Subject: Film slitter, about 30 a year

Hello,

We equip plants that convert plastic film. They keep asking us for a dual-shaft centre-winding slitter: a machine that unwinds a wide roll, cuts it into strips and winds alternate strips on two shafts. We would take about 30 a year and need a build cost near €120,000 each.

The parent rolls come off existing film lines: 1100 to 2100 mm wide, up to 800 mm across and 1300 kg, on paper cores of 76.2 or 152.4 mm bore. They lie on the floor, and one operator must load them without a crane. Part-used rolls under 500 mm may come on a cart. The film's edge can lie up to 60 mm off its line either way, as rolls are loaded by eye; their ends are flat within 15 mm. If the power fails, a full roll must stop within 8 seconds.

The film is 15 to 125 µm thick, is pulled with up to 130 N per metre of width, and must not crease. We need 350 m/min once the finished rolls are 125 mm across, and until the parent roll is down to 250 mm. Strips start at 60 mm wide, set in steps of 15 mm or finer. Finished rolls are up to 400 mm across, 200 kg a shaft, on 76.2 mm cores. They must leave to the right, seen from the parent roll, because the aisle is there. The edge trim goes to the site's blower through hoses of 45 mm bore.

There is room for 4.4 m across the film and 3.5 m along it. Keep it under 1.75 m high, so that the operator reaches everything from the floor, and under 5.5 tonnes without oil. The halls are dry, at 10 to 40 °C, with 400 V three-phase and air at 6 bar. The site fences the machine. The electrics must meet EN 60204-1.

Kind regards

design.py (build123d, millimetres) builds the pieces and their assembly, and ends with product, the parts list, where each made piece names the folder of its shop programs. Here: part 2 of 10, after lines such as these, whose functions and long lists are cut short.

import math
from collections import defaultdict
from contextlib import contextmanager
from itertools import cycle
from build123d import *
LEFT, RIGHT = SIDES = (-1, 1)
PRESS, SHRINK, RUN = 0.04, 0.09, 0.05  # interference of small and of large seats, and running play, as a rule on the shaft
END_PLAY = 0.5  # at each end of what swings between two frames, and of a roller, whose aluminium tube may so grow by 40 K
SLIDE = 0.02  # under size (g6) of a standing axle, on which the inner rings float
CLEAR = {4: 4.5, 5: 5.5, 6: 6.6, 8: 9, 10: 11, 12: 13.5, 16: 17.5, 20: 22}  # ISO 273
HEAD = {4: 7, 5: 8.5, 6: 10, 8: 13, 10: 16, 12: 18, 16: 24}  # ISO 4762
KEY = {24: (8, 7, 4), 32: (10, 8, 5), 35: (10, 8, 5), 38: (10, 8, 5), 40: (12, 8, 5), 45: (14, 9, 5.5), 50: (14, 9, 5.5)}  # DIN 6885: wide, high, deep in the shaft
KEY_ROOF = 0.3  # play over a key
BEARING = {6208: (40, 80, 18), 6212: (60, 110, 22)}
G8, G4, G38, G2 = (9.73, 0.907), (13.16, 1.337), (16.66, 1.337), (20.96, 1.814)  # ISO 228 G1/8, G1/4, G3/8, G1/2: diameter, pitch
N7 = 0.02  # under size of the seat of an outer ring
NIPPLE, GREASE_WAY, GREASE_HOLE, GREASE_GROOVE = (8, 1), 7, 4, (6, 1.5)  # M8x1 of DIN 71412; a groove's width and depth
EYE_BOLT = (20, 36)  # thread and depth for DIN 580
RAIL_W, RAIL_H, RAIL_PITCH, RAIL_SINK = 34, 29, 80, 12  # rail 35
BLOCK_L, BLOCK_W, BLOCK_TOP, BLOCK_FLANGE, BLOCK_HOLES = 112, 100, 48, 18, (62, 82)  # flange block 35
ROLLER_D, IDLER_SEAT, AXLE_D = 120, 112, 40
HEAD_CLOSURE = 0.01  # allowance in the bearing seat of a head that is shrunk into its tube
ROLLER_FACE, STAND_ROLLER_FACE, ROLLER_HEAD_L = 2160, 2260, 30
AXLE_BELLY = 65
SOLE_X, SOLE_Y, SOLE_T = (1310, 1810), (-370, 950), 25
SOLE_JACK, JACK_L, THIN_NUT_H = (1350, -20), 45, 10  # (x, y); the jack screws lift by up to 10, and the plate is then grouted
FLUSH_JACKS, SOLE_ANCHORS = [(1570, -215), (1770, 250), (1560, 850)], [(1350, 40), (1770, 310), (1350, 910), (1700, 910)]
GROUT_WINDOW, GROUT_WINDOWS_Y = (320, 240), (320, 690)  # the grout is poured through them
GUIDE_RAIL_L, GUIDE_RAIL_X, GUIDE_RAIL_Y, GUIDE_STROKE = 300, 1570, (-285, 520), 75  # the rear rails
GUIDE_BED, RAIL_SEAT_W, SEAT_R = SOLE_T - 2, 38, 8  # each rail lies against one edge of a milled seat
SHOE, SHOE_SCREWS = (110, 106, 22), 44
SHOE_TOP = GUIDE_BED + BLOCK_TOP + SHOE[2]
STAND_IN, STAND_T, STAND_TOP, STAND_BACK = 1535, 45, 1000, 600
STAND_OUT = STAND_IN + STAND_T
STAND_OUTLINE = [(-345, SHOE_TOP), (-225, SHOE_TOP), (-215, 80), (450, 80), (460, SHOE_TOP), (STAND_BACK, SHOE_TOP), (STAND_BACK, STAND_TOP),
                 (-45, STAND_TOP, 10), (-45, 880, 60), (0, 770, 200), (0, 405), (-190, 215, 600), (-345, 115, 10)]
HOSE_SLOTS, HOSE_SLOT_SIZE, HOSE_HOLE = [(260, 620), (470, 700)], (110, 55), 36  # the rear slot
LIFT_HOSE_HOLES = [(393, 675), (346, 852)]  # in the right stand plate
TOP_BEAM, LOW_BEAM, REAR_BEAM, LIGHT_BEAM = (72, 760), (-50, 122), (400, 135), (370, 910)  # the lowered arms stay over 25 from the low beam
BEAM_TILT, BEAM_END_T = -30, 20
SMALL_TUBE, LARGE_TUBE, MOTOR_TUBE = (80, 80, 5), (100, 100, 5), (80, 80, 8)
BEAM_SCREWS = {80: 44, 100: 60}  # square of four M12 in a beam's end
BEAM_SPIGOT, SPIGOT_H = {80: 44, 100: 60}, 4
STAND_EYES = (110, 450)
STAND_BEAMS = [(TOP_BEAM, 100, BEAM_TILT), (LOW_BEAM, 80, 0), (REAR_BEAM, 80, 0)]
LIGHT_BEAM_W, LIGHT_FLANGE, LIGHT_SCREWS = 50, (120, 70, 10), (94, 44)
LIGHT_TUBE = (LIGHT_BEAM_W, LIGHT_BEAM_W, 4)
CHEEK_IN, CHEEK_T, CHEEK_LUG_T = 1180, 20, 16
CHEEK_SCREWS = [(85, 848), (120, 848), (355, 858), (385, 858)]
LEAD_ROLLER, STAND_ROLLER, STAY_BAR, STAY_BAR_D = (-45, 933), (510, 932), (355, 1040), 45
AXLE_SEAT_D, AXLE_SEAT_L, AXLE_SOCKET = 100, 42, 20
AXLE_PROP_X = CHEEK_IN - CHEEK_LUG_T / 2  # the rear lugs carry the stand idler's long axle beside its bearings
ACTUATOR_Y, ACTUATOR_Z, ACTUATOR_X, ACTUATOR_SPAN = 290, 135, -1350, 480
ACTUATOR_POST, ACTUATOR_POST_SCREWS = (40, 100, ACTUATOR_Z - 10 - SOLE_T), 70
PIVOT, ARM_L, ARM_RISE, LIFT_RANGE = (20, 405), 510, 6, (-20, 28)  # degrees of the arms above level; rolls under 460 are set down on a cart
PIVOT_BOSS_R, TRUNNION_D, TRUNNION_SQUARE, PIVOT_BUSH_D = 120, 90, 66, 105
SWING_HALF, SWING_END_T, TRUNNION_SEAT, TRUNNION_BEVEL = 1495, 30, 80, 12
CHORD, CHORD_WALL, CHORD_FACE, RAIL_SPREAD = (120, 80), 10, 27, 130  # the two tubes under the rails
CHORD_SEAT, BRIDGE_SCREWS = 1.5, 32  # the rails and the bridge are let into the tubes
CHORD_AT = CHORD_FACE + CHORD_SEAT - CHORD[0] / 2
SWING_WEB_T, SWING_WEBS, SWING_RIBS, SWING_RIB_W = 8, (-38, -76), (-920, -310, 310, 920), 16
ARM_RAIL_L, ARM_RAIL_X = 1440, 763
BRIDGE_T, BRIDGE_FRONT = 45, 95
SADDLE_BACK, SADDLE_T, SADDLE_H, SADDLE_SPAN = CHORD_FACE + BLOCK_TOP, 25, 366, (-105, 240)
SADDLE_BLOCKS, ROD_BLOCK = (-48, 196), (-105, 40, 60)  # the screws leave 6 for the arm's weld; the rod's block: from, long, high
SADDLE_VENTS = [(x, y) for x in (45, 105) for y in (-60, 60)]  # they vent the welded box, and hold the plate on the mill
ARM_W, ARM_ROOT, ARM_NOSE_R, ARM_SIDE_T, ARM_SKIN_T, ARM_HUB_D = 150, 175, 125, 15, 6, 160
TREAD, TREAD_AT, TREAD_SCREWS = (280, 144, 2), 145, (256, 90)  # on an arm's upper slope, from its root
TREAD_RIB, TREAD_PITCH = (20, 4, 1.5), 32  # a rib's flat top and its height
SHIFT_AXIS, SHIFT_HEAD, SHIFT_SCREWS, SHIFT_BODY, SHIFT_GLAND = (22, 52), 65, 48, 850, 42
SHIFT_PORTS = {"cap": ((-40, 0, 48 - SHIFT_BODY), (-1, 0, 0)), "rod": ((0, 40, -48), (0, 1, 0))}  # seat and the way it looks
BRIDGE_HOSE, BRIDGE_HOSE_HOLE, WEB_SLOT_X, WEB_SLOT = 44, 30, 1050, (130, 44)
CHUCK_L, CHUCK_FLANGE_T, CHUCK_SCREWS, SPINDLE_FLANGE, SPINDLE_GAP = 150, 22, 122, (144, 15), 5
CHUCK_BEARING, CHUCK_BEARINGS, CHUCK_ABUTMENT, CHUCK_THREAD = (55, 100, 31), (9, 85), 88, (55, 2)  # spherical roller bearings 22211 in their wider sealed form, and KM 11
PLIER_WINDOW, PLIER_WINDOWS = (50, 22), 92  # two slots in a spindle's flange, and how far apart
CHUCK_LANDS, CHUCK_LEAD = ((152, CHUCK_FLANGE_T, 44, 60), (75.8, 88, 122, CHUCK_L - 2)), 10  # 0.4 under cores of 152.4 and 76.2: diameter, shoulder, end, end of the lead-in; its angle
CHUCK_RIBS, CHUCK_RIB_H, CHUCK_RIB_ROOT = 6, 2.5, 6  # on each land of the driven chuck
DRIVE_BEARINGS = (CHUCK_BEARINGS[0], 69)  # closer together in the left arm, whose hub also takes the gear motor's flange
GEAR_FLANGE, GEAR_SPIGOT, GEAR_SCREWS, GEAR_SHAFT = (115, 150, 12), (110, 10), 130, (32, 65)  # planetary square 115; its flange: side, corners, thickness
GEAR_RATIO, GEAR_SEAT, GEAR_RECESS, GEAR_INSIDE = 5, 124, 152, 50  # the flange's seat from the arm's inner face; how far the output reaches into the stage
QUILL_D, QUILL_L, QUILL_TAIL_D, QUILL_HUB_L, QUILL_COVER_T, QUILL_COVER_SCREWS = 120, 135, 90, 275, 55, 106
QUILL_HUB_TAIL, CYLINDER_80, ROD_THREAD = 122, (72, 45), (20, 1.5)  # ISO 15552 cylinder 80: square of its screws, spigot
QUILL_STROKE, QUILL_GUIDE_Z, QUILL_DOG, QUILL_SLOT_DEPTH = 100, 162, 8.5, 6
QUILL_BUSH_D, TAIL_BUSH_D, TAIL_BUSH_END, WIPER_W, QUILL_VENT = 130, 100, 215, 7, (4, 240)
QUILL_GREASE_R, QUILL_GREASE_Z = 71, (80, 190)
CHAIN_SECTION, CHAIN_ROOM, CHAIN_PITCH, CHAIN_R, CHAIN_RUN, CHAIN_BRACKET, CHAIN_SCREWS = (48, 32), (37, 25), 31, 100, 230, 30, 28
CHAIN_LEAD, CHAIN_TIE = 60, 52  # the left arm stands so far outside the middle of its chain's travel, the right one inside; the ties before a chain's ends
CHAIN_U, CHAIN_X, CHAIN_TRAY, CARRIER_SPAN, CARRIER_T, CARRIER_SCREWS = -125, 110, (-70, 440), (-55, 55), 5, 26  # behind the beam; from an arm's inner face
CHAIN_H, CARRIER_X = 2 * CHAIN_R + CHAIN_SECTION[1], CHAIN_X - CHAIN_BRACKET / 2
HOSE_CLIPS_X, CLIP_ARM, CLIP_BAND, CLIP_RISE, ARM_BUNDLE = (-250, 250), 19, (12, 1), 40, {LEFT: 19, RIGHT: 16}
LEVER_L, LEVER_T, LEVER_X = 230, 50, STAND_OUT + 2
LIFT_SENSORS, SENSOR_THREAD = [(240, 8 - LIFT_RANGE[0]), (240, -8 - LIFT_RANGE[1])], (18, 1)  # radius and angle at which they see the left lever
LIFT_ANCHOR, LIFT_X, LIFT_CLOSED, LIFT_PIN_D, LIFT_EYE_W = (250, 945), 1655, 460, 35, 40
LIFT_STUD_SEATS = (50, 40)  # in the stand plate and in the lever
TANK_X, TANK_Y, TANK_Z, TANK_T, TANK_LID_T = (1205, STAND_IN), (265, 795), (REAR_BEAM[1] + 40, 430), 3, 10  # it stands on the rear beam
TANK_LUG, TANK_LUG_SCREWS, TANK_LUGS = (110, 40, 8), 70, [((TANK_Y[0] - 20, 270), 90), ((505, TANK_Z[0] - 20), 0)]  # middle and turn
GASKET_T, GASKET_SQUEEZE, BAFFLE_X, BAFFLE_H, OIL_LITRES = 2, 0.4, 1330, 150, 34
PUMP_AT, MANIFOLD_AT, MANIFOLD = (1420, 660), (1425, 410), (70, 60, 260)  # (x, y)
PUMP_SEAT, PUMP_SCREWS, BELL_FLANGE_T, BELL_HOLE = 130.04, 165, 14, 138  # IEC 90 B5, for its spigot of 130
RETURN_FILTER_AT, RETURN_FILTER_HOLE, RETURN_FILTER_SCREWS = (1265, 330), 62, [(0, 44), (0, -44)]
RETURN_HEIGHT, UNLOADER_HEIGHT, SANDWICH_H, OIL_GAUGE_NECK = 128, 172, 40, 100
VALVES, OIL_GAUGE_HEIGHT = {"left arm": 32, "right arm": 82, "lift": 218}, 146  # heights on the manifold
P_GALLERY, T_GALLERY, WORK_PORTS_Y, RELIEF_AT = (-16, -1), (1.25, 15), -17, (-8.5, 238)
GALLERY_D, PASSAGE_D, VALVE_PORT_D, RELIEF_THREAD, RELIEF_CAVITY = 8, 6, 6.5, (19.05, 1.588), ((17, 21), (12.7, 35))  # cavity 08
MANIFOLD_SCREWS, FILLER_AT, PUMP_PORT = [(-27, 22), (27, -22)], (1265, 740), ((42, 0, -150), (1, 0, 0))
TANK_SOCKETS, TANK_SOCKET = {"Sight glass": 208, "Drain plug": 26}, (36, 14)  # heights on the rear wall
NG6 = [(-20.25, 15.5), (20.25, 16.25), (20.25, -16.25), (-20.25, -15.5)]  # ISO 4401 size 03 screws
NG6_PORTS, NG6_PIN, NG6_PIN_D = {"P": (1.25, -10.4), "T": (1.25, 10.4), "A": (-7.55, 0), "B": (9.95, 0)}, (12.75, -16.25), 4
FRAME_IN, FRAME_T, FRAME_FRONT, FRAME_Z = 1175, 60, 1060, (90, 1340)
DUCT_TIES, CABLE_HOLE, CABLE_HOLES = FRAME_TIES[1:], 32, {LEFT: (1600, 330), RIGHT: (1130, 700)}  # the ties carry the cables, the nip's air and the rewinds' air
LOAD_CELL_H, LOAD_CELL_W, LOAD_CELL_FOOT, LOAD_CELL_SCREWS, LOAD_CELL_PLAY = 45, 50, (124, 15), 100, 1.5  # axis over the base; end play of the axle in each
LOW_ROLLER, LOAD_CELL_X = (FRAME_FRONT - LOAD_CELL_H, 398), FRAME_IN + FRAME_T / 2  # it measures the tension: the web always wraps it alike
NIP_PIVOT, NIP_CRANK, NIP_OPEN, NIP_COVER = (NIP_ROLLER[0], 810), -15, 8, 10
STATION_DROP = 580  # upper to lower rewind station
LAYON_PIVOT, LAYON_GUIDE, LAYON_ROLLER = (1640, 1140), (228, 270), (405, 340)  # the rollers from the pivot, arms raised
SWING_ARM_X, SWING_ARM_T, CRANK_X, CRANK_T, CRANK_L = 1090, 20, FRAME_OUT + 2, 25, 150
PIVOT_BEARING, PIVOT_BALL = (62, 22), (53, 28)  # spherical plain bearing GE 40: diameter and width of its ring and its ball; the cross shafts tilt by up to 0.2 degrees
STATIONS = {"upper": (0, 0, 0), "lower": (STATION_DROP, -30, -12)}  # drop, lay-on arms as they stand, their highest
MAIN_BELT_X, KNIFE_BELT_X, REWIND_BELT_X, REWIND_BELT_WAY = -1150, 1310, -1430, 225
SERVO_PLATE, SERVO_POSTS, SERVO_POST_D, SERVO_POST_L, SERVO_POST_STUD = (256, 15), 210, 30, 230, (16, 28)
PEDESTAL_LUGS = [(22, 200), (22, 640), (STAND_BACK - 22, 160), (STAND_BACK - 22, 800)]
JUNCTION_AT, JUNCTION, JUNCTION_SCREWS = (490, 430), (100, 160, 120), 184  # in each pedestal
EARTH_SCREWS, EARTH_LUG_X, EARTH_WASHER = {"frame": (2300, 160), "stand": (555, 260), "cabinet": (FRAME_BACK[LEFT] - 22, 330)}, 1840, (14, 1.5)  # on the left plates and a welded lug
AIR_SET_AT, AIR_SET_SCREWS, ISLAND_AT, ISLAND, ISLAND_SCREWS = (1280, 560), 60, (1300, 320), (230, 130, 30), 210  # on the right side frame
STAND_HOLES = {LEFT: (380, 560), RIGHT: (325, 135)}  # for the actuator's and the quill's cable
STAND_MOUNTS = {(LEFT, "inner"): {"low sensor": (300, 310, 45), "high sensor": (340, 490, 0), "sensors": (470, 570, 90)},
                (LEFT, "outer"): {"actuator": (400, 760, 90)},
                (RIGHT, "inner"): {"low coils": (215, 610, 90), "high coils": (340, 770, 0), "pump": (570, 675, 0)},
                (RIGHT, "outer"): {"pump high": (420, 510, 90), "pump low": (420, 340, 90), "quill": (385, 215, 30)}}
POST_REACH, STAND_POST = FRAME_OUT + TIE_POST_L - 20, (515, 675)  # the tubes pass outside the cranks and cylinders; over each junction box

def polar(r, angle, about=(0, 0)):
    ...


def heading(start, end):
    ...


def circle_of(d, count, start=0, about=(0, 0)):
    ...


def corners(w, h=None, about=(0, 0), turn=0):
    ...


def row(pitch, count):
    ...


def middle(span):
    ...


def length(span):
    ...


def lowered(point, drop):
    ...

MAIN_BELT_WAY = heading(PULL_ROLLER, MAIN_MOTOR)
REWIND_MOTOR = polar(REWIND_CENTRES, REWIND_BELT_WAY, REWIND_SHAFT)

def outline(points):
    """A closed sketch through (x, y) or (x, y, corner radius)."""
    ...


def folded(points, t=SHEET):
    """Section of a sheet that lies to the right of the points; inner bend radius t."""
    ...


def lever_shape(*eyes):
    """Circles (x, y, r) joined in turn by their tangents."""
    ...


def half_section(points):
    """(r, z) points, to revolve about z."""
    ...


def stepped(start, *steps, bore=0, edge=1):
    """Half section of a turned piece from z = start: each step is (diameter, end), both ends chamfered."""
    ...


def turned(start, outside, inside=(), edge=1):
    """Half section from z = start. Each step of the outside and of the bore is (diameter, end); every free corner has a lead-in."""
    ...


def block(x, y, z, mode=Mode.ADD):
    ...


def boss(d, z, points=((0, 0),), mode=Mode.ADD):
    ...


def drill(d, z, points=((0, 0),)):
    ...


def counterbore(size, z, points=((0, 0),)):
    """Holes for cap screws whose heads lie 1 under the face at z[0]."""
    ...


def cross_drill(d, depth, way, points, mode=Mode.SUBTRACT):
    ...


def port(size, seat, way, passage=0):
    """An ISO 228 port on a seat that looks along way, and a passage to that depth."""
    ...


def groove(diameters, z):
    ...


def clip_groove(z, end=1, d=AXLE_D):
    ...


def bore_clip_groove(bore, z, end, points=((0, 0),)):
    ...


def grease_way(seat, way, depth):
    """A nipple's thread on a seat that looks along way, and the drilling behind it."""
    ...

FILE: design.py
def keyed_bore(d, z, turn=0):
    wide, high, deep = KEY[d]
    drill(d, z)
    with Locations(Pos(0, 0, middle(z)) * Rot(0, 0, turn)):
        Box(d / 2 + high - deep + KEY_ROOF, wide, length(z), align=(Align.MIN, Align.CENTER, Align.CENTER), mode=Mode.SUBTRACT)


def key_shape(d, z):
    """A round-ended key's outline on the floor of its seat, on the +x side of a shaft along z."""
    with BuildSketch(Plane(origin=(d / 2 - KEY[d][2], 0, middle(z)), x_dir=(0, 0, 1), z_dir=(1, 0, 0))) as sketch:
        SlotOverall(length(z), KEY[d][0])
    return sketch.sketch


def key_seat(d, z):
    extrude(key_shape(d, z), amount=KEY[d][1], mode=Mode.SUBTRACT)


def plate(w, h, t, r=0, z=0, about=(0, 0), mode=Mode.ADD):
    a, b, d, c = corners(w, h, about)
    extrude(Plane.XY.offset(z) * outline([(*p, r) if r else p for p in (a, d, c, b)]), amount=t, dir=(0, 0, 1), mode=mode)


def raised(sketch, z, mode=Mode.ADD):
    extrude(Plane.XY.offset(z[0]) * sketch, amount=length(z), dir=(0, 0, 1), mode=mode)


def box_tube(w, h, wall, long):
    with BuildPart() as tube:
        with BuildSketch():
            RectangleRounded(w, h, 1.5 * wall)
            RectangleRounded(w - 2 * wall, h - 2 * wall, 0.5 * wall, mode=Mode.SUBTRACT)
        extrude(amount=long / 2, both=True)
    return tube.part


def sleeve(outer, bore, z, edge=0.5):
    with BuildPart() as ring:
        revolve(stepped(z[0], (outer, z[1]), bore=bore, edge=edge), Axis.Z)
    return ring.part


def turned_ring(outer, bore, z, edge=0.5):
    with BuildPart() as ring:
        revolve(turned(z[0], [(outer, z[1])], [(bore, z[1])], edge), Axis.Z)
    return ring.part


def greased_bush(start, outside, bore, at):
    """A groove round the seat leads the grease through a hole to a groove in the bore. The bore is turned larger by what pressing in closes it."""
    (wide, deep), (seat, end) = GREASE_GROOVE, outside[-1]
    with BuildPart() as bush:
        revolve(turned(start, outside, [(bore + SHRINK, end)]), Axis.Z)
        groove((round(seat) - 2 * deep, seat + 1), (at - wide / 2, at + wide / 2))
        drill(bore + deep, (at - wide / 2, at + wide / 2))
        cross_drill(GREASE_HOLE, seat, (1, 0, 0), [(0, 0, at)])
    return bush.part


def flat(w, h, t, r=0, hole=0, points=((0, 0),)):
    with BuildPart() as piece:
        plate(w, h, t, r)
        if hole:
            drill(hole, (0, t), points)
    return piece.part


def tapped_bar(d, half, size=16):
    with BuildPart() as bar:
        revolve(stepped(-half, (d, half)), Axis.Z)
        for end in SIDES:
            drill(size, (end * half, end * (half - 2.5 * size)))
    return bar.part


def eye_stud(seat, collar, d, eye, screw=0):
    """A stud pressed in below z = 0: seat and collar are (diameter, length); the eye turns on d, behind a screw's washer or a circlip."""
    end = collar[1] + eye + 1
    with BuildPart() as stud:
        revolve(turned(-seat[1], [(seat[0] + PRESS, 0), collar, (d - 2 * RUN, end if screw else end + 4)]), Axis.Z)
        if screw:
            drill(screw, (end, end - 2.5 * screw))
        else:
            clip_groove(end, d=d)
    return stud.part


# ---------------------------------------------------------------- unwind stand: frame
def rail_holes(long):
    return row(RAIL_PITCH, int((long - 20) // RAIL_PITCH) + 1)


def rail_seat(long, edge):
    """Corners of a rail's seat, from the datum edge at y = edge."""
    half = long / 2 + SEAT_R + 2
    return [(-half, edge, SEAT_R), (half, edge, SEAT_R), (half, edge + RAIL_SEAT_W, SEAT_R), (-half, edge + RAIL_SEAT_W, SEAT_R)]


GUIDE_SEATS = [rail_seat(GUIDE_RAIL_L, y - RAIL_W / 2) for y in GUIDE_RAIL_Y]
PIVOT_NIPPLE, NIPPLE_SPOT = (PIVOT[0] - PIVOT_BOSS_R + 1, PIVOT[1]), 14


def sole_plate(side):
    """Origin: on the floor under the middle of the guide rails, at y = 0."""
    with BuildPart() as sole:
        plate(length(SOLE_X), length(SOLE_Y), SOLE_T, 5, about=(side * (middle(SOLE_X) - GUIDE_RAIL_X), middle(SOLE_Y)))
        for y in GROUT_WINDOWS_Y:
            plate(*GROUT_WINDOW, SOLE_T, 30, about=(side * (middle(SOLE_X) - GUIDE_RAIL_X), y), mode=Mode.SUBTRACT)
        for seat in GUIDE_SEATS:
            raised(outline(seat), (GUIDE_BED, SOLE_T), Mode.SUBTRACT)  # rail bed 35
        drill(8, (0, SOLE_T), [(x, y) for x in rail_holes(GUIDE_RAIL_L) for y in GUIDE_RAIL_Y])
        drill(20, (0, SOLE_T), [(side * (x - GUIDE_RAIL_X), y) for x, y in [SOLE_JACK, *FLUSH_JACKS]])  # M20 levelling screws
        drill(CLEAR[16], (0, SOLE_T), [(side * (x - GUIDE_RAIL_X), y) for x, y in SOLE_ANCHORS])
        if side == LEFT:
            drill(10, (0, SOLE_T), [(ACTUATOR_X + GUIDE_RAIL_X, ACTUATOR_Y + y) for y in row(ACTUATOR_POST_SCREWS, 2)])
    return sole.part


def make_left_sole_plate():
    return sole_plate(LEFT)


def make_right_sole_plate():
    return sole_plate(RIGHT)


def make_stand_shoe():
    with BuildPart() as shoe:
        plate(*SHOE, 4)
        counterbore(10, (SHOE[2], 0), corners(*BLOCK_HOLES))
        counterbore(10, (0, SHOE[2]), [(0, y) for y in row(SHOE_SCREWS, 2)])
    return shoe.part


def stand_plate(side):
    """Drawn in the machine's y and z; its thickness runs along the machine's x."""
    outer, inner = through = (0, STAND_T) if side == LEFT else (STAND_T, 0)
    with BuildPart() as wall:
        raised(outline(STAND_OUTLINE), (0, STAND_T))
        boss(2 * PIVOT_BOSS_R, through, [PIVOT])
        drill(PIVOT_BUSH_D, through, [PIVOT])
        drill(LIFT_STUD_SEATS[0], through, [LIFT_ANCHOR])
        drill(HOSE_HOLE, through, [REAR_BEAM])
        with BuildSketch():
            with Locations(*HOSE_SLOTS):
                SlotOverall(*HOSE_SLOT_SIZE, rotation=90)
        extrude(amount=STAND_T, mode=Mode.SUBTRACT)
        counterbore(12, through, [p for at, size, tilt in STAND_BEAMS for p in corners(BEAM_SCREWS[size], about=at, turn=tilt)])
        for at, size, _ in STAND_BEAMS:
            drill(BEAM_SPIGOT[size], (inner, inner + side * (SPIGOT_H + 1)), [at])
        counterbore(16, through, [STAND_ROLLER])
        drill(8, (inner, inner + side * 22), corners(*LIGHT_SCREWS, LIGHT_BEAM))
        counterbore(6, (inner, outer), PEDESTAL_LUGS)
        cross_drill(10, 28, (0, 1, 0), [(y + dy, SHOE_TOP, STAND_T / 2) for y in GUIDE_RAIL_Y for dy in row(SHOE_SCREWS, 2)])
        cross_drill(*EYE_BOLT, (0, -1, 0), [(y, STAND_TOP, STAND_T / 2) for y in STAND_EYES])
        cross_drill(NIPPLE_SPOT, 5, (-1, 0, 0), [(*PIVOT_NIPPLE, STAND_T / 2)])
        grease_way((*PIVOT_NIPPLE, STAND_T / 2), (-1, 0, 0), PIVOT_BOSS_R)
        drill(6, (outer, outer - side * 16), [STAND_POST, *((JUNCTION_AT[0], JUNCTION_AT[1] + z) for z in row(JUNCTION_SCREWS, 2))])
        drill(CABLE_HOLE, through, [STAND_HOLES[side]])
        for face, z in (("inner", (inner, inner + side * 16)), ("outer", (outer, outer - side * 16))):
            drill(6, z, [at[:2] for at in STAND_MOUNTS[side, face].values()])
        if side == RIGHT:
            drill(HOSE_HOLE, through, LIFT_HOSE_HOLES)
            drill(10, (inner, inner + 24), [p for at, turn in TANK_LUGS for p in circle_of(TANK_LUG_SCREWS, 2, turn, at)])
        else:
            drill(SENSOR_THREAD[0], through, [polar(*at, PIVOT) for at in LIFT_SENSORS])
            drill(6, (outer, outer + 16), [EARTH_SCREWS["stand"]])
    return wall.part


def make_left_stand_plate():
    return stand_plate(LEFT)


def make_right_stand_plate():
    return stand_plate(RIGHT)


def make_stand_top_beam():
    return box_tube(*LARGE_TUBE, 2 * (STAND_IN - BEAM_END_T))


def make_stand_low_beam():
    return box_tube(*SMALL_TUBE, 2 * (STAND_IN - BEAM_END_T))


def beam_end(size):
    with BuildPart() as end:
        plate(size, size, BEAM_END_T, 7.5)
        boss(BEAM_SPIGOT[size] - RUN, (BEAM_END_T, BEAM_END_T + SPIGOT_H))
        drill(12, (0, BEAM_END_T), corners(BEAM_SCREWS[size]))
        drill(HOSE_HOLE, (0, BEAM_END_T + SPIGOT_H))  # the tubes serve as ducts
    return end.part


def make_large_beam_end():
    return beam_end(100)


def make_small_beam_end():
    return beam_end(80)


def make_light_beam():
    return box_tube(*LIGHT_TUBE, 2 * (STAND_IN - LIGHT_FLANGE[2]))


def make_light_beam_flange():
    return flat(*LIGHT_FLANGE, 5, CLEAR[8], corners(*LIGHT_SCREWS))


def make_front_cheek_lug():
    foot = [polar(u, BEAM_TILT, polar(50, BEAM_TILT + 90, TOP_BEAM)) for u in (-35, 40)]  # on the top beam's upper face
    with BuildPart() as lug:
        raised(outline([*foot, (138, 866, 6), (foot[0][0], 866, 6)]), (0, CHEEK_LUG_T))
        drill(10, (0, CHEEK_LUG_T), CHEEK_SCREWS[:2])
    return lug.part


def make_rear_cheek_lug():
    """Under and behind the light beam; the stand idler's axle is screwed into its hollow end."""
    y, top, back = LIGHT_BEAM[0], LIGHT_BEAM[1] - LIGHT_BEAM_W / 2, LIGHT_BEAM[0] + LIGHT_BEAM_W / 2
    end, z = STAND_ROLLER[0] - AXLE_D / 4, STAND_ROLLER[1]
    with BuildPart() as lug:
        raised(outline([(y - 32, top), (y - 32, 840, 6), (y + 40, 840, 20), (end, z - 26), (end, z + 26), (back, z - 6), (back, top)]), (0, CHEEK_LUG_T))
        drill(AXLE_D - RUN, (0, CHEEK_LUG_T), [STAND_ROLLER])
        drill(10, (0, CHEEK_LUG_T), CHEEK_SCREWS[2:])
        cross_drill(8, AXLE_D, (-1, 0, 0), [(*STAND_ROLLER, CHEEK_LUG_T / 2)])
    return lug.part


def make_roller_cheek():
    y, z, notch = *LIGHT_BEAM, LIGHT_BEAM_W / 2 + 2
    with BuildPart() as cheek:
        raised(outline([(-100, 850, 20), (20, 830), (400, 830, 8), (400, z - notch), (y - notch, z - notch, 6), (y - notch, z + notch, 6), (390, z + notch),
                        (390, 1077, 15), (305, 1077, 15), (285, 880, 25), (30, 880, 20), (15, 992, 20), (-100, 992, 30)]), (0, CHEEK_T))
        drill(CLEAR[10], (0, CHEEK_T), CHEEK_SCREWS)
        drill(CLEAR[12], (0, CHEEK_T), [STAY_BAR])
        drill(CLEAR[16], (0, CHEEK_T), [LEAD_ROLLER])
    return cheek.part


def make_axle_seat():
    with BuildPart() as seat:
        revolve(turned(0, [(AXLE_SEAT_D, 26), (64, AXLE_SEAT_L)], [(CLEAR[16], AXLE_SEAT_L - AXLE_SOCKET), (AXLE_D, AXLE_SEAT_L)]), Axis.Z)
    return seat.part


def make_stay_bar():
    return tapped_bar(STAY_BAR_D, CHEEK_IN, 12)


def make_actuator_post():
    high = ACTUATOR_POST[2]
    with BuildPart() as post:
        plate(*ACTUATOR_POST)
        counterbore(10, (high, 0), [(0, y) for y in row(ACTUATOR_POST_SCREWS, 2)])
        drill(12, (high, high - 28))
    return post.part


def make_actuator_lug():
    reach = REAR_BEAM[0] - 40 - ACTUATOR_Y
    with BuildPart() as lug:
        raised(outline([(-22, -22, 12), (22, -22, 12), (50, reach), (-50, reach)]), (0, 20))
        drill(12, (0, 20))
    return lug.part


# ---------------------------------------------------------------- rollers
def roller_tube(outer, seat, face, deep, bore=0):
    """Both ends are bored out, as a rule by 1 a side, for what is pressed in."""
    half = face / 2
    with BuildPart() as tube:
        revolve(turned(-half, [(outer, half)], [(seat, deep - half), (bore or seat - 2, half - deep), (seat, half)]), Axis.Z)
    return tube.part


def make_idler_tube():
    return roller_tube(ROLLER_D, IDLER_SEAT, ROLLER_FACE, ROLLER_HEAD_L)


def make_stand_idler_tube():
    return roller_tube(ROLLER_D, IDLER_SEAT, STAND_ROLLER_FACE, ROLLER_HEAD_L)


def make_idler_head():
    """Its seat is bored larger by what the tube closes it, and ends up within N7."""
    _, outer, wide = BEARING[6208]
    with BuildPart() as head:
        revolve(turned(-ROLLER_HEAD_L, [(IDLER_SEAT + SHRINK, 0)], [(outer - 10, -wide), (outer - N7 + HEAD_CLOSURE, 0)]), Axis.Z)  # housing seat 6208
    return head.part


def roller_axle(half, face, screw=0, belly=0):
    """The bearings pass over its thinner ends and float on their seats, between the circlips."""
    seats, inside = face / 2 + END_PLAY, face / 2 - ROLLER_HEAD_L
    thick = [(AXLE_D - SLIDE, -inside), (belly, inside)] if belly else []
    with BuildPart() as axle:
        revolve(stepped(-half, (AXLE_D - RUN, -seats), *thick, (AXLE_D - SLIDE, seats), (AXLE_D - RUN, half)), Axis.Z)  # shaft seat 6208
        for end in SIDES:
            clip_groove(end * seats, end)
            if screw:
                drill(screw, (end * half, end * (half - 2.5 * screw)))
    return axle.part


def make_lead_axle():
    return roller_axle(CHEEK_IN - AXLE_SEAT_L + AXLE_SOCKET, STAND_ROLLER_FACE, 16, AXLE_BELLY)


def make_stand_axle():
    plain, seats = roller_axle(STAND_IN, STAND_ROLLER_FACE, 16), [(AXLE_D / 2, 0, end * AXLE_PROP_X) for end in SIDES]
    with BuildPart() as axle:
        add(plain)
        cross_drill(CLEAR[8], AXLE_D, (-1, 0, 0), seats)
        cross_drill(HEAD[8] + 2, 9, (-1, 0, 0), seats)
    return axle.part


def make_frame_axle():
    return roller_axle(FRAME_IN, ROLLER_FACE, 16)


def make_arm_axle():
    return roller_axle(SWING_ARM_X, ROLLER_FACE, 12)


def make_sensing_axle():
    return roller_axle(LOAD_CELL_X - LOAD_CELL_W / 2 + AXLE_SOCKET, ROLLER_FACE, belly=AXLE_BELLY)


# ---------------------------------------------------------------- unwind stand: swing beam and lift
SWING_GAP = 2 * RAIL_SPREAD - CHORD[1]
CHORD_RAIL_SEAT = [(y, z, r) for z, y, r in rail_seat(2 * ARM_RAIL_X + ARM_RAIL_L, -RAIL_W / 2)]
HOSE_CLIP_SCREWS = [(x, SHIFT_AXIS[1] - CLIP_ARM) for x in HOSE_CLIPS_X]
TRUNNION_SHOULDER = LEVER_X - SWING_HALF


def make_swing_chord():
    with BuildPart() as chord:
        add(box_tube(*CHORD, CHORD_WALL, 2 * SWING_HALF))
        extrude(Plane.YZ.offset(CHORD[0] / 2) * outline(CHORD_RAIL_SEAT), amount=CHORD_SEAT, dir=(-1, 0, 0), mode=Mode.SUBTRACT)
        with Locations((CHORD[0] / 2, 0, 0)):
            Box(2 * CHORD_SEAT, CHORD[1], BRIDGE_T + 2 * RUN, mode=Mode.SUBTRACT)
        cross_drill(8, CHORD_WALL, (-1, 0, 0), [(CHORD[0] / 2, 0, side * ARM_RAIL_X + z) for side in SIDES for z in rail_holes(ARM_RAIL_L)])  # rail bed 35
        cross_drill(10, CHORD_WALL, (-1, 0, 0), [(CHORD[0] / 2, y, 0) for y in row(BRIDGE_SCREWS, 2)])
    return chord.part


def make_swing_web():
    port = BRIDGE_T / 2 - SHIFT_PORTS["cap"][0][2]
    with BuildPart() as web:
        with BuildSketch():
            Rectangle(2 * SWING_HALF, SWING_GAP)
            with Locations((-WEB_SLOT_X, 0)):
                SlotOverall(*WEB_SLOT, mode=Mode.SUBTRACT)
        extrude(amount=SWING_WEB_T)
        drill(HOSE_HOLE, (0, SWING_WEB_T), [(side * port, -side * SHIFT_AXIS[1]) for side in SIDES])
        drill(5, (0, SWING_WEB_T), [(x, -w) for x, w in HOSE_CLIP_SCREWS])
    return web.part


def make_swing_rib():
    return flat(SWING_RIB_W, SWING_GAP, SWING_RIB_W)


def make_swing_end_plate():
    with BuildPart() as end:
        plate(170, 350, SWING_END_T, 15, about=(CHORD_FACE - CHORD[0] + 80, 0))
        drill(TRUNNION_SEAT, (0, SWING_END_T))
    return end.part


def make_trunnion():
    """Its inner end is bevelled for the weld."""
    seat, journal, end = (TRUNNION_SEAT - RUN) / 2, TRUNNION_D / 2 - RUN, TRUNNION_SHOULDER + LEVER_T
    with BuildPart() as trunnion:
        revolve(half_section([(0, 0), (seat - TRUNNION_BEVEL, 0), (seat, TRUNNION_BEVEL), (seat, SWING_END_T), (journal, SWING_END_T),
                              (journal, end - 1), (journal - 1, end), (0, end)]), Axis.Z)
        with BuildSketch(Plane.XY.offset(TRUNNION_SHOULDER)):
            Circle(TRUNNION_D)
            Rectangle(TRUNNION_SQUARE - RUN, TRUNNION_SQUARE - RUN, mode=Mode.SUBTRACT)
        extrude(amount=LEVER_T, mode=Mode.SUBTRACT)
        drill(16, (end, end - 40))
    return trunnion.part


def make_pivot_bush():
    return greased_bush(SWING_HALF + SWING_END_T + END_PLAY - STAND_IN, [(130, 0), (PIVOT_BUSH_D + SHRINK, STAND_T)], TRUNNION_D, STAND_T / 2)


def make_lift_lever():
    with BuildPart() as lever:
        raised(lever_shape((0, 0, 74), (LEVER_L, 0, 40)), (0, LEVER_T))
        with BuildSketch():
            Rectangle(TRUNNION_SQUARE, TRUNNION_SQUARE)
            Circle(TRUNNION_D / 2, mode=Mode.INTERSECT)
        extrude(amount=LEVER_T, mode=Mode.SUBTRACT)
        drill(LIFT_STUD_SEATS[1], (0, LEVER_T), [(LEVER_L, 0)])
    return lever.part


def make_trunnion_washer():
    return sleeve(100, CLEAR[16], (0, 10))


def make_lift_anchor_stud():
    return eye_stud((LIFT_STUD_SEATS[0], STAND_T), (60, LIFT_X - LIFT_EYE_W / 2 - 0.5 - STAND_OUT), LIFT_PIN_D, LIFT_EYE_W, 12)


def make_lift_lever_stud():
    return eye_stud((LIFT_STUD_SEATS[1], LEVER_T), (50, LIFT_X - LIFT_EYE_W / 2 - 0.5 - LEVER_X - LEVER_T), LIFT_PIN_D, LIFT_EYE_W, 12)


def make_end_washer():
    return sleeve(50, CLEAR[12], (0, 5))


def make_cylinder_bridge():
    tongue, (u, w) = SWING_GAP / 2 - 2, SHIFT_AXIS
    with BuildPart() as bridge:
        raised(outline([(-18, -tongue), (CHORD_FACE, -tongue, 8.5), (CHORD_FACE, -175), (BRIDGE_FRONT, -175, 8), (BRIDGE_FRONT, 175, 8), (CHORD_FACE, 175),
                        (CHORD_FACE, tongue, 8.5), (-18, tongue)]), (-BRIDGE_T / 2, BRIDGE_T / 2))
        drill(SHIFT_GLAND, (-BRIDGE_T, BRIDGE_T), [(u, -w), (u, w)])
        drill(BRIDGE_HOSE_HOLE, (-BRIDGE_T, BRIDGE_T), [(BRIDGE_HOSE, 0)])
        drill(CLEAR[8], (-BRIDGE_T, BRIDGE_T), corners(SHIFT_SCREWS, about=(u, -w)) + corners(SHIFT_SCREWS, about=(u, w)))
        seats = [(BRIDGE_FRONT, side * RAIL_SPREAD + y, 0) for side in SIDES for y in row(BRIDGE_SCREWS, 2)]
        cross_drill(CLEAR[10], BRIDGE_FRONT - CHORD_FACE, (-1, 0, 0), seats)
        cross_drill(HEAD[10] + 2, 18, (-1, 0, 0), seats)
    return bridge.part

# ---------------------------------------------------------------- unwind stand: arms and chucks
SADDLE_SCREWS = [p for x in SADDLE_BLOCKS for side in SIDES for p in corners(*BLOCK_HOLES, (x, side * RAIL_SPREAD))]
ROD_BLOCK_SCREWS = [(ROD_BLOCK[0] + ROD_BLOCK[1] / 2, SHIFT_AXIS[1] + y) for y in row(34, 2)]
ARM_FOOT = SADDLE_BACK + SADDLE_T


def make_saddle():
    """x runs outward from the arm's inner face, z from the carriages toward the chuck."""
    with BuildPart() as saddle:
        plate(length(SADDLE_SPAN), SADDLE_H, SADDLE_T, 5, about=(middle(SADDLE_SPAN), 0))
        counterbore(10, (SADDLE_T, 0), SADDLE_SCREWS + ROD_BLOCK_SCREWS)  # flange block 35 table
        drill(CLEAR[6], (0, SADDLE_T), SADDLE_VENTS)
        for edge in SIDES:
            cross_drill(6, 16, (0, -edge, 0), [(CARRIER_X + x, edge * SADDLE_H / 2, SADDLE_T / 2) for x in row(CARRIER_SCREWS, 2)])
    return saddle.part


CARRIER_FOOT = [(SADDLE_BACK + SADDLE_T / 2, z) for z in row(CARRIER_SCREWS, 2)]
CARRIER_CLIP_U, CARRIER_LOW = -95, CHAIN_H / 2 + 1
CHAIN_HOLES = [(-CHAIN_BRACKET / 2, y) for y in row(CHAIN_SCREWS, 2)]


def make_chain_carrier():
    """A strap from the saddle's edge over the swing beam to the drag chain; drawn about the beam's axis."""
    top, low, back = SADDLE_H / 2, CARRIER_LOW, CHAIN_U + CHAIN_SECTION[0] / 2 + 7
    with BuildPart() as strap:
        raised(folded([(ARM_FOOT, top), (back, top), (back, low), (CHAIN_U - CHAIN_SECTION[0] / 2, low)], CARRIER_T), CARRIER_SPAN)
        cross_drill(CLEAR[6], CARRIER_T, (0, 1, 0), [(u, top, z) for u, z in CARRIER_FOOT])
        cross_drill(5, CARRIER_T, (0, 1, 0), [(CARRIER_CLIP_U + CLIP_ARM, top, z) for z in row(2 * (CARRIER_X - CHAIN_X + CHAIN_TIE), 2)])  # the inner one takes the P-clip
        cross_drill(4, CARRIER_T, (0, 1, 0), [(CHAIN_U + u, low, 0) for _, u in CHAIN_HOLES])
    return strap.part


def make_chain_tray():
    """Origin: under the drag chain's fixed end."""
    with BuildPart() as tray:
        plate(length(CHAIN_TRAY), 2 * (CHORD_AT - CHORD[0] / 2 - CHAIN_U), CARRIER_T, z=-CARRIER_T, about=(middle(CHAIN_TRAY), 0))
        drill(4, (0, -CARRIER_T), CHAIN_HOLES)
    return tray.part


def make_rod_block():
    """On the axis of the piston rod; the saddle lies on its +x face."""
    top = SADDLE_BACK - SHIFT_AXIS[0]
    with BuildPart() as lug:
        block((-22, top), (-ROD_BLOCK[2] / 2 + 3, ROD_BLOCK[2] / 2 - 3), (0, ROD_BLOCK[1]))
        drill(ROD_THREAD[0], (0, ROD_BLOCK[1]))  # rod thread M20x1.5
        cross_drill(10, 24, (-1, 0, 0), [(top, y, ROD_BLOCK[1] / 2) for y in row(34, 2)])
    return lug.part


ARM_HEEL = (ARM_FOOT - ARM_L, ARM_ROOT)
ARM_SLOPE = heading((0, 0), ARM_HEEL) - math.degrees(math.acos(ARM_NOSE_R / math.hypot(*ARM_HEEL)))  # the way its upper face looks


def arm_shape():
    """The arm seen along the chuck's axis, which is the origin."""
    x, y = polar(ARM_NOSE_R, ARM_SLOPE)
    with BuildSketch() as sketch:
        with BuildLine():
            Polyline((x, y), ARM_HEEL, (ARM_HEEL[0], -ARM_ROOT), (x, -y))
            ThreePointArc((x, -y), (ARM_NOSE_R, 0), (x, y))
        make_face()
    return sketch.sketch


def make_arm_side():
    with BuildPart() as side:
        raised(arm_shape(), (0, ARM_SIDE_T))
        drill(ARM_HUB_D + 0.3, (0, ARM_SIDE_T))
    return side.part


def make_arm_skin():
    half = ARM_W / 2 - ARM_SIDE_T
    leg = (polar(ARM_NOSE_R - ARM_SKIN_T, ARM_SLOPE)[0] - ARM_HEEL[0]) / math.sin(math.radians(ARM_SLOPE))
    outer, inner = (polar(r, ARM_SLOPE) for r in (ARM_NOSE_R, ARM_NOSE_R - ARM_SKIN_T))
    with BuildPart() as skin:
        with BuildSketch():
            with BuildLine():
                mirror(Polyline(outer, polar(leg, ARM_SLOPE + 90, outer), polar(leg, ARM_SLOPE + 90, inner), inner), Plane.XZ)
                for x, y in (outer, inner):
                    ThreePointArc((x, -y), (math.hypot(x, y), 0), (x, y))
            make_face()
        extrude(amount=half, both=True)
        cross_drill(5, ARM_SKIN_T, (*polar(-1, ARM_SLOPE), 0), [(*polar(u, ARM_SLOPE - 90, ARM_HEEL), z) for u, z in corners(*TREAD_SCREWS, (TREAD_AT, 0))])
    return skin.part


TREAD_RIBS = [(x, y, 45 + 90 * ((i + j) % 2)) for i, x in enumerate(row(TREAD_PITCH, 7)) for j, y in enumerate(row(TREAD_PITCH, 4))]


def make_tread_plate():
    """Embossed with a chequer of ribs."""
    long, wide, high = TREAD_RIB
    with BuildPart() as rib:
        with BuildSketch():
            SlotOverall(long + 2 * high, wide + 2 * high)
        extrude(amount=high, taper=45)
    with BuildPart() as tread:
        plate(*TREAD)
        drill(CLEAR[5], (0, TREAD[2]), corners(*TREAD_SCREWS))
        for z, mode in ((TREAD[2], Mode.ADD), (0, Mode.SUBTRACT)):
            with Locations(*[Pos(x, y, z) * Rot(0, 0, turn) for x, y, turn in TREAD_RIBS]):
                add(rib.part, mode=mode)
    return tread.part


CHUCK_SHOULDER = CHUCK_BEARINGS[1] + CHUCK_BEARING[2]
CHUCK_THREAD_Z = (CHUCK_SHOULDER + 12, CHUCK_SHOULDER - 1)
DRIVE_SHOULDER = DRIVE_BEARINGS[1] + CHUCK_BEARING[2]
DRIVE_THREAD_Z = (DRIVE_SHOULDER + 12, DRIVE_SHOULDER - 1)
MOTOR_SOCKET = (GEAR_SEAT - GEAR_SHAFT[1] - 3, DRIVE_THREAD_Z[0])
MOTOR_KEYWAY = (MOTOR_SOCKET[0] + 8, MOTOR_SOCKET[1])
QUILL_END = QUILL_HUB_L + QUILL_COVER_T - 46 - 5 - THIN_NUT_H  # behind it a lock nut, 5 off the rod's shoulder of an ISO cylinder 80
QUILL_NIPPLES = [((-QUILL_GREASE_R, 0, ARM_W), (0, 0, 1)), ((1 - QUILL_HUB_TAIL / 2, 0, QUILL_GREASE_Z[1]), (-1, 0, 0))]


def make_drive_hub():
    seat = CHUCK_BEARING[1]
    bore = [(seat, DRIVE_SHOULDER), (CHUCK_ABUTMENT, GEAR_SEAT - GEAR_SPIGOT[1] - 1), (GEAR_SPIGOT[0], GEAR_SEAT), (GEAR_RECESS, ARM_W)]
    with BuildPart() as hub:
        revolve(turned(0, [(ARM_HUB_D, ARM_W)], bore), Axis.Z)  # housing seat 22211, H7: the outer rings slide in
        bore_clip_groove(seat, DRIVE_BEARINGS[0], -1)
        drill(8, (GEAR_SEAT, GEAR_SEAT - 20), circle_of(GEAR_SCREWS, 4, 45))  # planetary square 115 mount
    return hub.part


def make_quill_hub():
    feed = (QUILL_GREASE_Z[0] - GREASE_GROOVE[0] / 2, QUILL_GREASE_Z[0] + GREASE_GROOVE[0] / 2)
    with BuildPart() as hub:
        revolve(turned(0, [(ARM_HUB_D, ARM_W), (QUILL_HUB_TAIL - 2 * RUN, QUILL_HUB_L)],
                       [(QUILL_BUSH_D, QUILL_L), (TAIL_BUSH_D, TAIL_BUSH_END - 1), (QUILL_TAIL_D + 4, QUILL_HUB_L)]), Axis.Z)
        drill(TAIL_BUSH_D, (QUILL_L, TAIL_BUSH_END))
        drill(2 * QUILL_GREASE_R - 2, feed)
        grease_way(*QUILL_NIPPLES[0], ARM_W - feed[0] + 2)
        grease_way(*QUILL_NIPPLES[1], 20)
        cross_drill(NIPPLE_SPOT, 5, (-1, 0, 0), [QUILL_NIPPLES[1][0]])
        cross_drill(12, ARM_HUB_D / 2, (0, 1, 0), [(0, 0, QUILL_GUIDE_Z)])
        cross_drill(QUILL_VENT[0], ARM_HUB_D / 2, (0, 1, 0), [(0, 0, QUILL_VENT[1])])
        drill(6, (QUILL_HUB_L, QUILL_HUB_L - 16), circle_of(QUILL_COVER_SCREWS, 4))
    return hub.part


def make_quill_bush():
    return greased_bush(WIPER_W, [(QUILL_BUSH_D + SHRINK, QUILL_L)], QUILL_D, QUILL_GREASE_Z[0])


def make_quill_tail_bush():
    plain = greased_bush(QUILL_L, [(TAIL_BUSH_D + SHRINK, TAIL_BUSH_END)], QUILL_TAIL_D, QUILL_GREASE_Z[1])
    with BuildPart() as bush:
        add(plain)
        cross_drill(CLEAR[12], TAIL_BUSH_D, (0, 1, 0), [(0, 0, QUILL_GUIDE_Z)])
    return bush.part


QUILL_SLOT = [(z, side * (QUILL_DOG / 2 + RUN), QUILL_DOG / 2) for z, side in ((QUILL_GUIDE_Z - 6, -1), (QUILL_END + 10, -1), (QUILL_END + 10, 1), (QUILL_GUIDE_Z - 6, 1))]


def make_quill():
    seat = CHUCK_BEARING[1]
    with BuildPart() as quill:
        revolve(turned(0, [(QUILL_D - 2 * RUN, QUILL_L - 1), (QUILL_TAIL_D - 2 * RUN, QUILL_END)],
                       [(seat, CHUCK_SHOULDER), (CHUCK_ABUTMENT, CHUCK_SHOULDER + 14), (0, QUILL_END)]), Axis.Z)  # housing seat 22211, H7: the outer rings slide in
        bore_clip_groove(seat, CHUCK_BEARINGS[0], -1)
        drill(ROD_THREAD[0], (QUILL_END, QUILL_END - 46))  # rod thread M20x1.5
        extrude(Plane.ZX.offset(QUILL_TAIL_D / 2) * outline(QUILL_SLOT), amount=QUILL_SLOT_DEPTH, dir=(0, -1, 0), mode=Mode.SUBTRACT)  # keeps the quill from turning
    return quill.part


def make_quill_cover():
    with BuildPart() as cover:
        revolve(turned(-3, [(128, QUILL_COVER_T)], [(QUILL_HUB_TAIL, 0), (CYLINDER_80[1], QUILL_COVER_T)]), Axis.Z)
        counterbore(10, (0, QUILL_COVER_T), corners(CYLINDER_80[0]))  # ISO mounting 80
        drill(CLEAR[6], (0, QUILL_COVER_T), circle_of(QUILL_COVER_SCREWS, 4))
    return cover.part


def chuck_spindle(driven):
    nose, seat, (end, relief) = -SPINDLE_GAP - SPINDLE_FLANGE[1], CHUCK_BEARING[0], DRIVE_THREAD_Z if driven else CHUCK_THREAD_Z
    with BuildPart() as spindle:
        revolve(turned(nose, [(SPINDLE_FLANGE[0] - RUN, -SPINDLE_GAP), (66, CHUCK_BEARINGS[0]), (seat, relief - 4), (seat - 3, relief),
                              (CHUCK_THREAD[0], end)]), Axis.Z)  # shaft seat 22211, KM 11 thread
        drill(10, (nose, -SPINDLE_GAP), circle_of(CHUCK_SCREWS, 4, 45))
        with BuildSketch(Plane.XY.offset(nose)):
            with Locations(*circle_of(PLIER_WINDOWS, 2)):
                SlotOverall(*PLIER_WINDOW, rotation=90)  # pliers reach both lugs of the circlip through one
        extrude(amount=SPINDLE_FLANGE[1], mode=Mode.SUBTRACT)
        if driven:
            drill(GEAR_SHAFT[0], MOTOR_SOCKET)
            keyed_bore(GEAR_SHAFT[0], MOTOR_KEYWAY)
    return spindle.part


def make_drive_spindle():
    return chuck_spindle(True)


def make_tail_spindle():
    return chuck_spindle(False)


def chuck_body(rib):
    """For each core a shoulder that it seats on, a parallel land, so that the roll's weight doesn't push the chuck out, and a slender lead-in."""
    slope = math.tan(math.radians(CHUCK_LEAD))
    large, small = ([(d / 2 + rib, shoulder), (d / 2 + rib, end - rib / slope), (d / 2 - (tip - end) * slope, tip)] for d, shoulder, end, tip in CHUCK_LANDS)
    with BuildPart() as chuck:
        revolve(half_section([(0, 0), (88, 0), (90, 2), (90, CHUCK_FLANGE_T - 1), (89, CHUCK_FLANGE_T), *large, (50, 82), (50, small[0][1]), *small,
                              (small[-1][0] - 2, CHUCK_L), (0, CHUCK_L)]), Axis.Z)
        drill(SPINDLE_FLANGE[0], (0, SPINDLE_FLANGE[1]))
        drill(CLEAR[10], (0, 40), circle_of(CHUCK_SCREWS, 4, 45))
        drill(HEAD[10] + 2, (40, 90), circle_of(CHUCK_SCREWS, 4, 45))
    return chuck.part


def rib_gaps(d):
    """The middle lines of the hollows between a land's ribs: radius, first angle, sweep."""
    r, pitch = d / 2 + CHUCK_RIB_ROOT, 360 / CHUCK_RIBS
    half = math.degrees(CHUCK_RIB_ROOT / (d / 2))
    return [(r, k * pitch + half, pitch - 2 * half) for k in range(CHUCK_RIBS)]


def make_chuck():
    """The driven one: its ribs cut into the paper core."""
    blank = chuck_body(CHUCK_RIB_H)
    with BuildPart() as chuck:
        add(blank)
        for d, shoulder, _, tip in CHUCK_LANDS:
            with BuildSketch(Plane.XY.offset(shoulder)):
                for gap in rib_gaps(d):
                    SlotArc(CenterArc((0, 0), *gap), 2 * CHUCK_RIB_ROOT)
            extrude(amount=tip - shoulder, mode=Mode.SUBTRACT)
    return chuck.part


def make_tail_chuck():
    return chuck_body(0)


def chuck_spacer(bearings):
    return turned_ring(66, 55.2, (0, length(bearings) - CHUCK_BEARING[2]))


def make_chuck_spacer():
    return chuck_spacer(CHUCK_BEARINGS)


def make_drive_spacer():
    return chuck_spacer(DRIVE_BEARINGS)


# ---------------------------------------------------------------- hydraulic pack
TANK_AT, TANK_SIZE = (middle(TANK_X), middle(TANK_Y)), (length(TANK_X), length(TANK_Y))
TANK_SCREWS = corners(TANK_SIZE[0] - 24, TANK_SIZE[1] - 24) + [at for end in SIDES for at in ((end * (TANK_SIZE[0] / 2 - 8), 0), (0, end * (TANK_SIZE[1] / 2 - 8)))]
TANK_SECTION = [(TANK_SIZE[1] / 2, length(TANK_Z)), (TANK_SIZE[1] / 2, 0), (-TANK_SIZE[1] / 2, 0), (-TANK_SIZE[1] / 2, length(TANK_Z))]


def make_tank_shell():
    with BuildPart() as shell:
        raised(folded(TANK_SECTION, TANK_T), (0, TANK_SIZE[0] - 2 * TANK_T))
        cross_drill(22, TANK_T, (-1, 0, 0), [(TANK_SIZE[1] / 2, z, TANK_SIZE[0] / 2 - TANK_T) for z in TANK_SOCKETS.values()])
    return shell.part


def make_tank_end():
    a, b, c, d = TANK_SECTION
    with BuildPart() as end:
        raised(outline([a, (*b, 2 * TANK_T), (*c, 2 * TANK_T), d]), (0, TANK_T))
    return end.part


def make_tank_baffle():
    """Parts the returning oil from the pump; its cut corners let the tank drain."""
    half = TANK_SIZE[1] / 2 - TANK_T
    with BuildPart() as baffle:
        raised(outline([(20 - half, 0), (half - 20, 0), (half, 20), (half, BAFFLE_H), (-half, BAFFLE_H), (-half, 20)]), (0, TANK_T))
    return baffle.part


def tank_frame(t, hole):
    with BuildPart() as rim:
        plate(*TANK_SIZE, t)
        plate(TANK_SIZE[0] - 28, TANK_SIZE[1] - 28, t, 30, mode=Mode.SUBTRACT)
        drill(hole, (0, t), TANK_SCREWS)
    return rim.part


def make_tank_rim():
    return tank_frame(TANK_LID_T, 6)


def make_tank_gasket():
    return tank_frame(GASKET_T, CLEAR[6])


def make_tank_lug():
    return flat(*TANK_LUG, 0, CLEAR[10], circle_of(TANK_LUG_SCREWS, 2))


def make_tank_socket():
    return sleeve(TANK_SOCKET[0], G2[0], (0, TANK_SOCKET[1]))  # G1/2 port


def make_tank_lid():
    pump, manifold, filler, strainer = (Vector(*at) - Vector(*TANK_AT) for at in (PUMP_AT, MANIFOLD_AT, FILLER_AT, RETURN_FILTER_AT))
    holes = [(BELL_HOLE, pump, [(0, 0)]), (10, pump, circle_of(PUMP_SCREWS, 4, 45)), (CLEAR[8], manifold, MANIFOLD_SCREWS), (32, manifold, [P_GALLERY]),
             (G2[0], filler, [(0, 0)]), (RETURN_FILTER_HOLE, strainer, [(0, 0)]), (8, strainer, RETURN_FILTER_SCREWS)]
    with BuildPart() as lid:
        plate(*TANK_SIZE, TANK_LID_T, 4)
        drill(CLEAR[6], (0, TANK_LID_T), TANK_SCREWS)
        for d, at, points in holes:
            drill(d, (0, TANK_LID_T), [(at.X + x, at.Y + y) for x, y in points])
    return lid.part


def work_port(side, z):
    """A valve's A port on the manifold's left, or its B port on the right."""
    return (side * MANIFOLD[0] / 2, WORK_PORTS_Y, z), (side, 0, 0)


GAUGE_PORT = ((P_GALLERY[0], -MANIFOLD[1] / 2, OIL_GAUGE_HEIGHT), (0, -1, 0))
CARTRIDGE_SEATS = {"Relief valve": (RELIEF_AT[0], MANIFOLD[1] / 2, RELIEF_AT[1]), "Unloading valve": (RELIEF_AT[0], MANIFOLD[1] / 2, UNLOADER_HEIGHT)}
RETURN_PORT = ((-MANIFOLD[0] / 2, T_GALLERY[1], RETURN_HEIGHT), (-1, 0, 0))
CROSS_PLUGS = [((-MANIFOLD[0] / 2, P_GALLERY[1], z + NG6_PORTS["P"][1]), (-1, 0, 0)) for z in VALVES.values()]
GALLERY_PLUGS = [((*at, MANIFOLD[2]), (0, 0, 1)) for at in (P_GALLERY, T_GALLERY)]


def make_manifold():
    half, face = MANIFOLD[0] / 2, -MANIFOLD[1] / 2
    ends = {"P": P_GALLERY[1], "T": T_GALLERY[1], "A": WORK_PORTS_Y, "B": WORK_PORTS_Y}
    with BuildPart() as manifold:
        plate(*MANIFOLD)
        drill(8, (0, 18), MANIFOLD_SCREWS)
        drill(GALLERY_D, (0, MANIFOLD[2]), [P_GALLERY])
        drill(GALLERY_D, (min(VALVES.values()), MANIFOLD[2]), [T_GALLERY])
        port(G4, (*P_GALLERY, 0), (0, 0, -1))
        port(G38, *RETURN_PORT)
        cross_drill(GALLERY_D + 2, half + T_GALLERY[0] + 5, (1, 0, 0), RETURN_PORT[:1])
        for plug in GALLERY_PLUGS:
            port(G8, *plug)
        for z, plug in zip(VALVES.values(), CROSS_PLUGS):  # NG6 subplates
            cross_drill(5, 14, (0, 1, 0), [(x, face, z + dz) for x, dz in NG6])
            cross_drill(NG6_PIN_D, 5, (0, 1, 0), [(NG6_PIN[0], face, z + NG6_PIN[1])])
            for name, (x, dz) in NG6_PORTS.items():
                cross_drill(VALVE_PORT_D, ends[name] - face + 4, (0, 1, 0), [(x, face, z + dz)])
            port(G8, *plug, half + NG6_PORTS["P"][0])
            for side, name in zip(SIDES, "AB"):
                port(G4, *work_port(side, z), half - abs(NG6_PORTS[name][0]))
        port(G4, *GAUGE_PORT, P_GALLERY[1] - face)
        for d, deep in ((RELIEF_THREAD[0], 14), *RELIEF_CAVITY):  # cavity 08: P at the nose, T at the side
            cross_drill(d, deep, (0, -1, 0), CARTRIDGE_SEATS.values())
    return manifold.part


# ---------------------------------------------------------------- slitting section: frame
AIR_SET_HOLES = [(AIR_SET_AT[0] + y, AIR_SET_AT[1] + 42) for y in row(AIR_SET_SCREWS, 2)]
SERVO_POST_HOLES = [p for drop in (0, STATION_DROP) for p in corners(SERVO_POSTS, about=lowered(REWIND_MOTOR, drop), turn=REWIND_BELT_WAY)]
SWING_PIVOTS = {"nip": NIP_PIVOT, **{f"{name} lay-on": lowered(LAYON_PIVOT, drop) for name, (drop, *_) in STATIONS.items()}}
PIVOT_BEARING_X = CRANK_X - PIVOT_BALL[1] / 2
BELT_GUARD_WAYS = (MAIN_BELT_WAY + 180, MAIN_BELT_WAY)
ISLAND_HOLES = [(ISLAND_AT[0] + y, ISLAND_AT[1] + 40) for y in row(ISLAND_SCREWS, 2)]
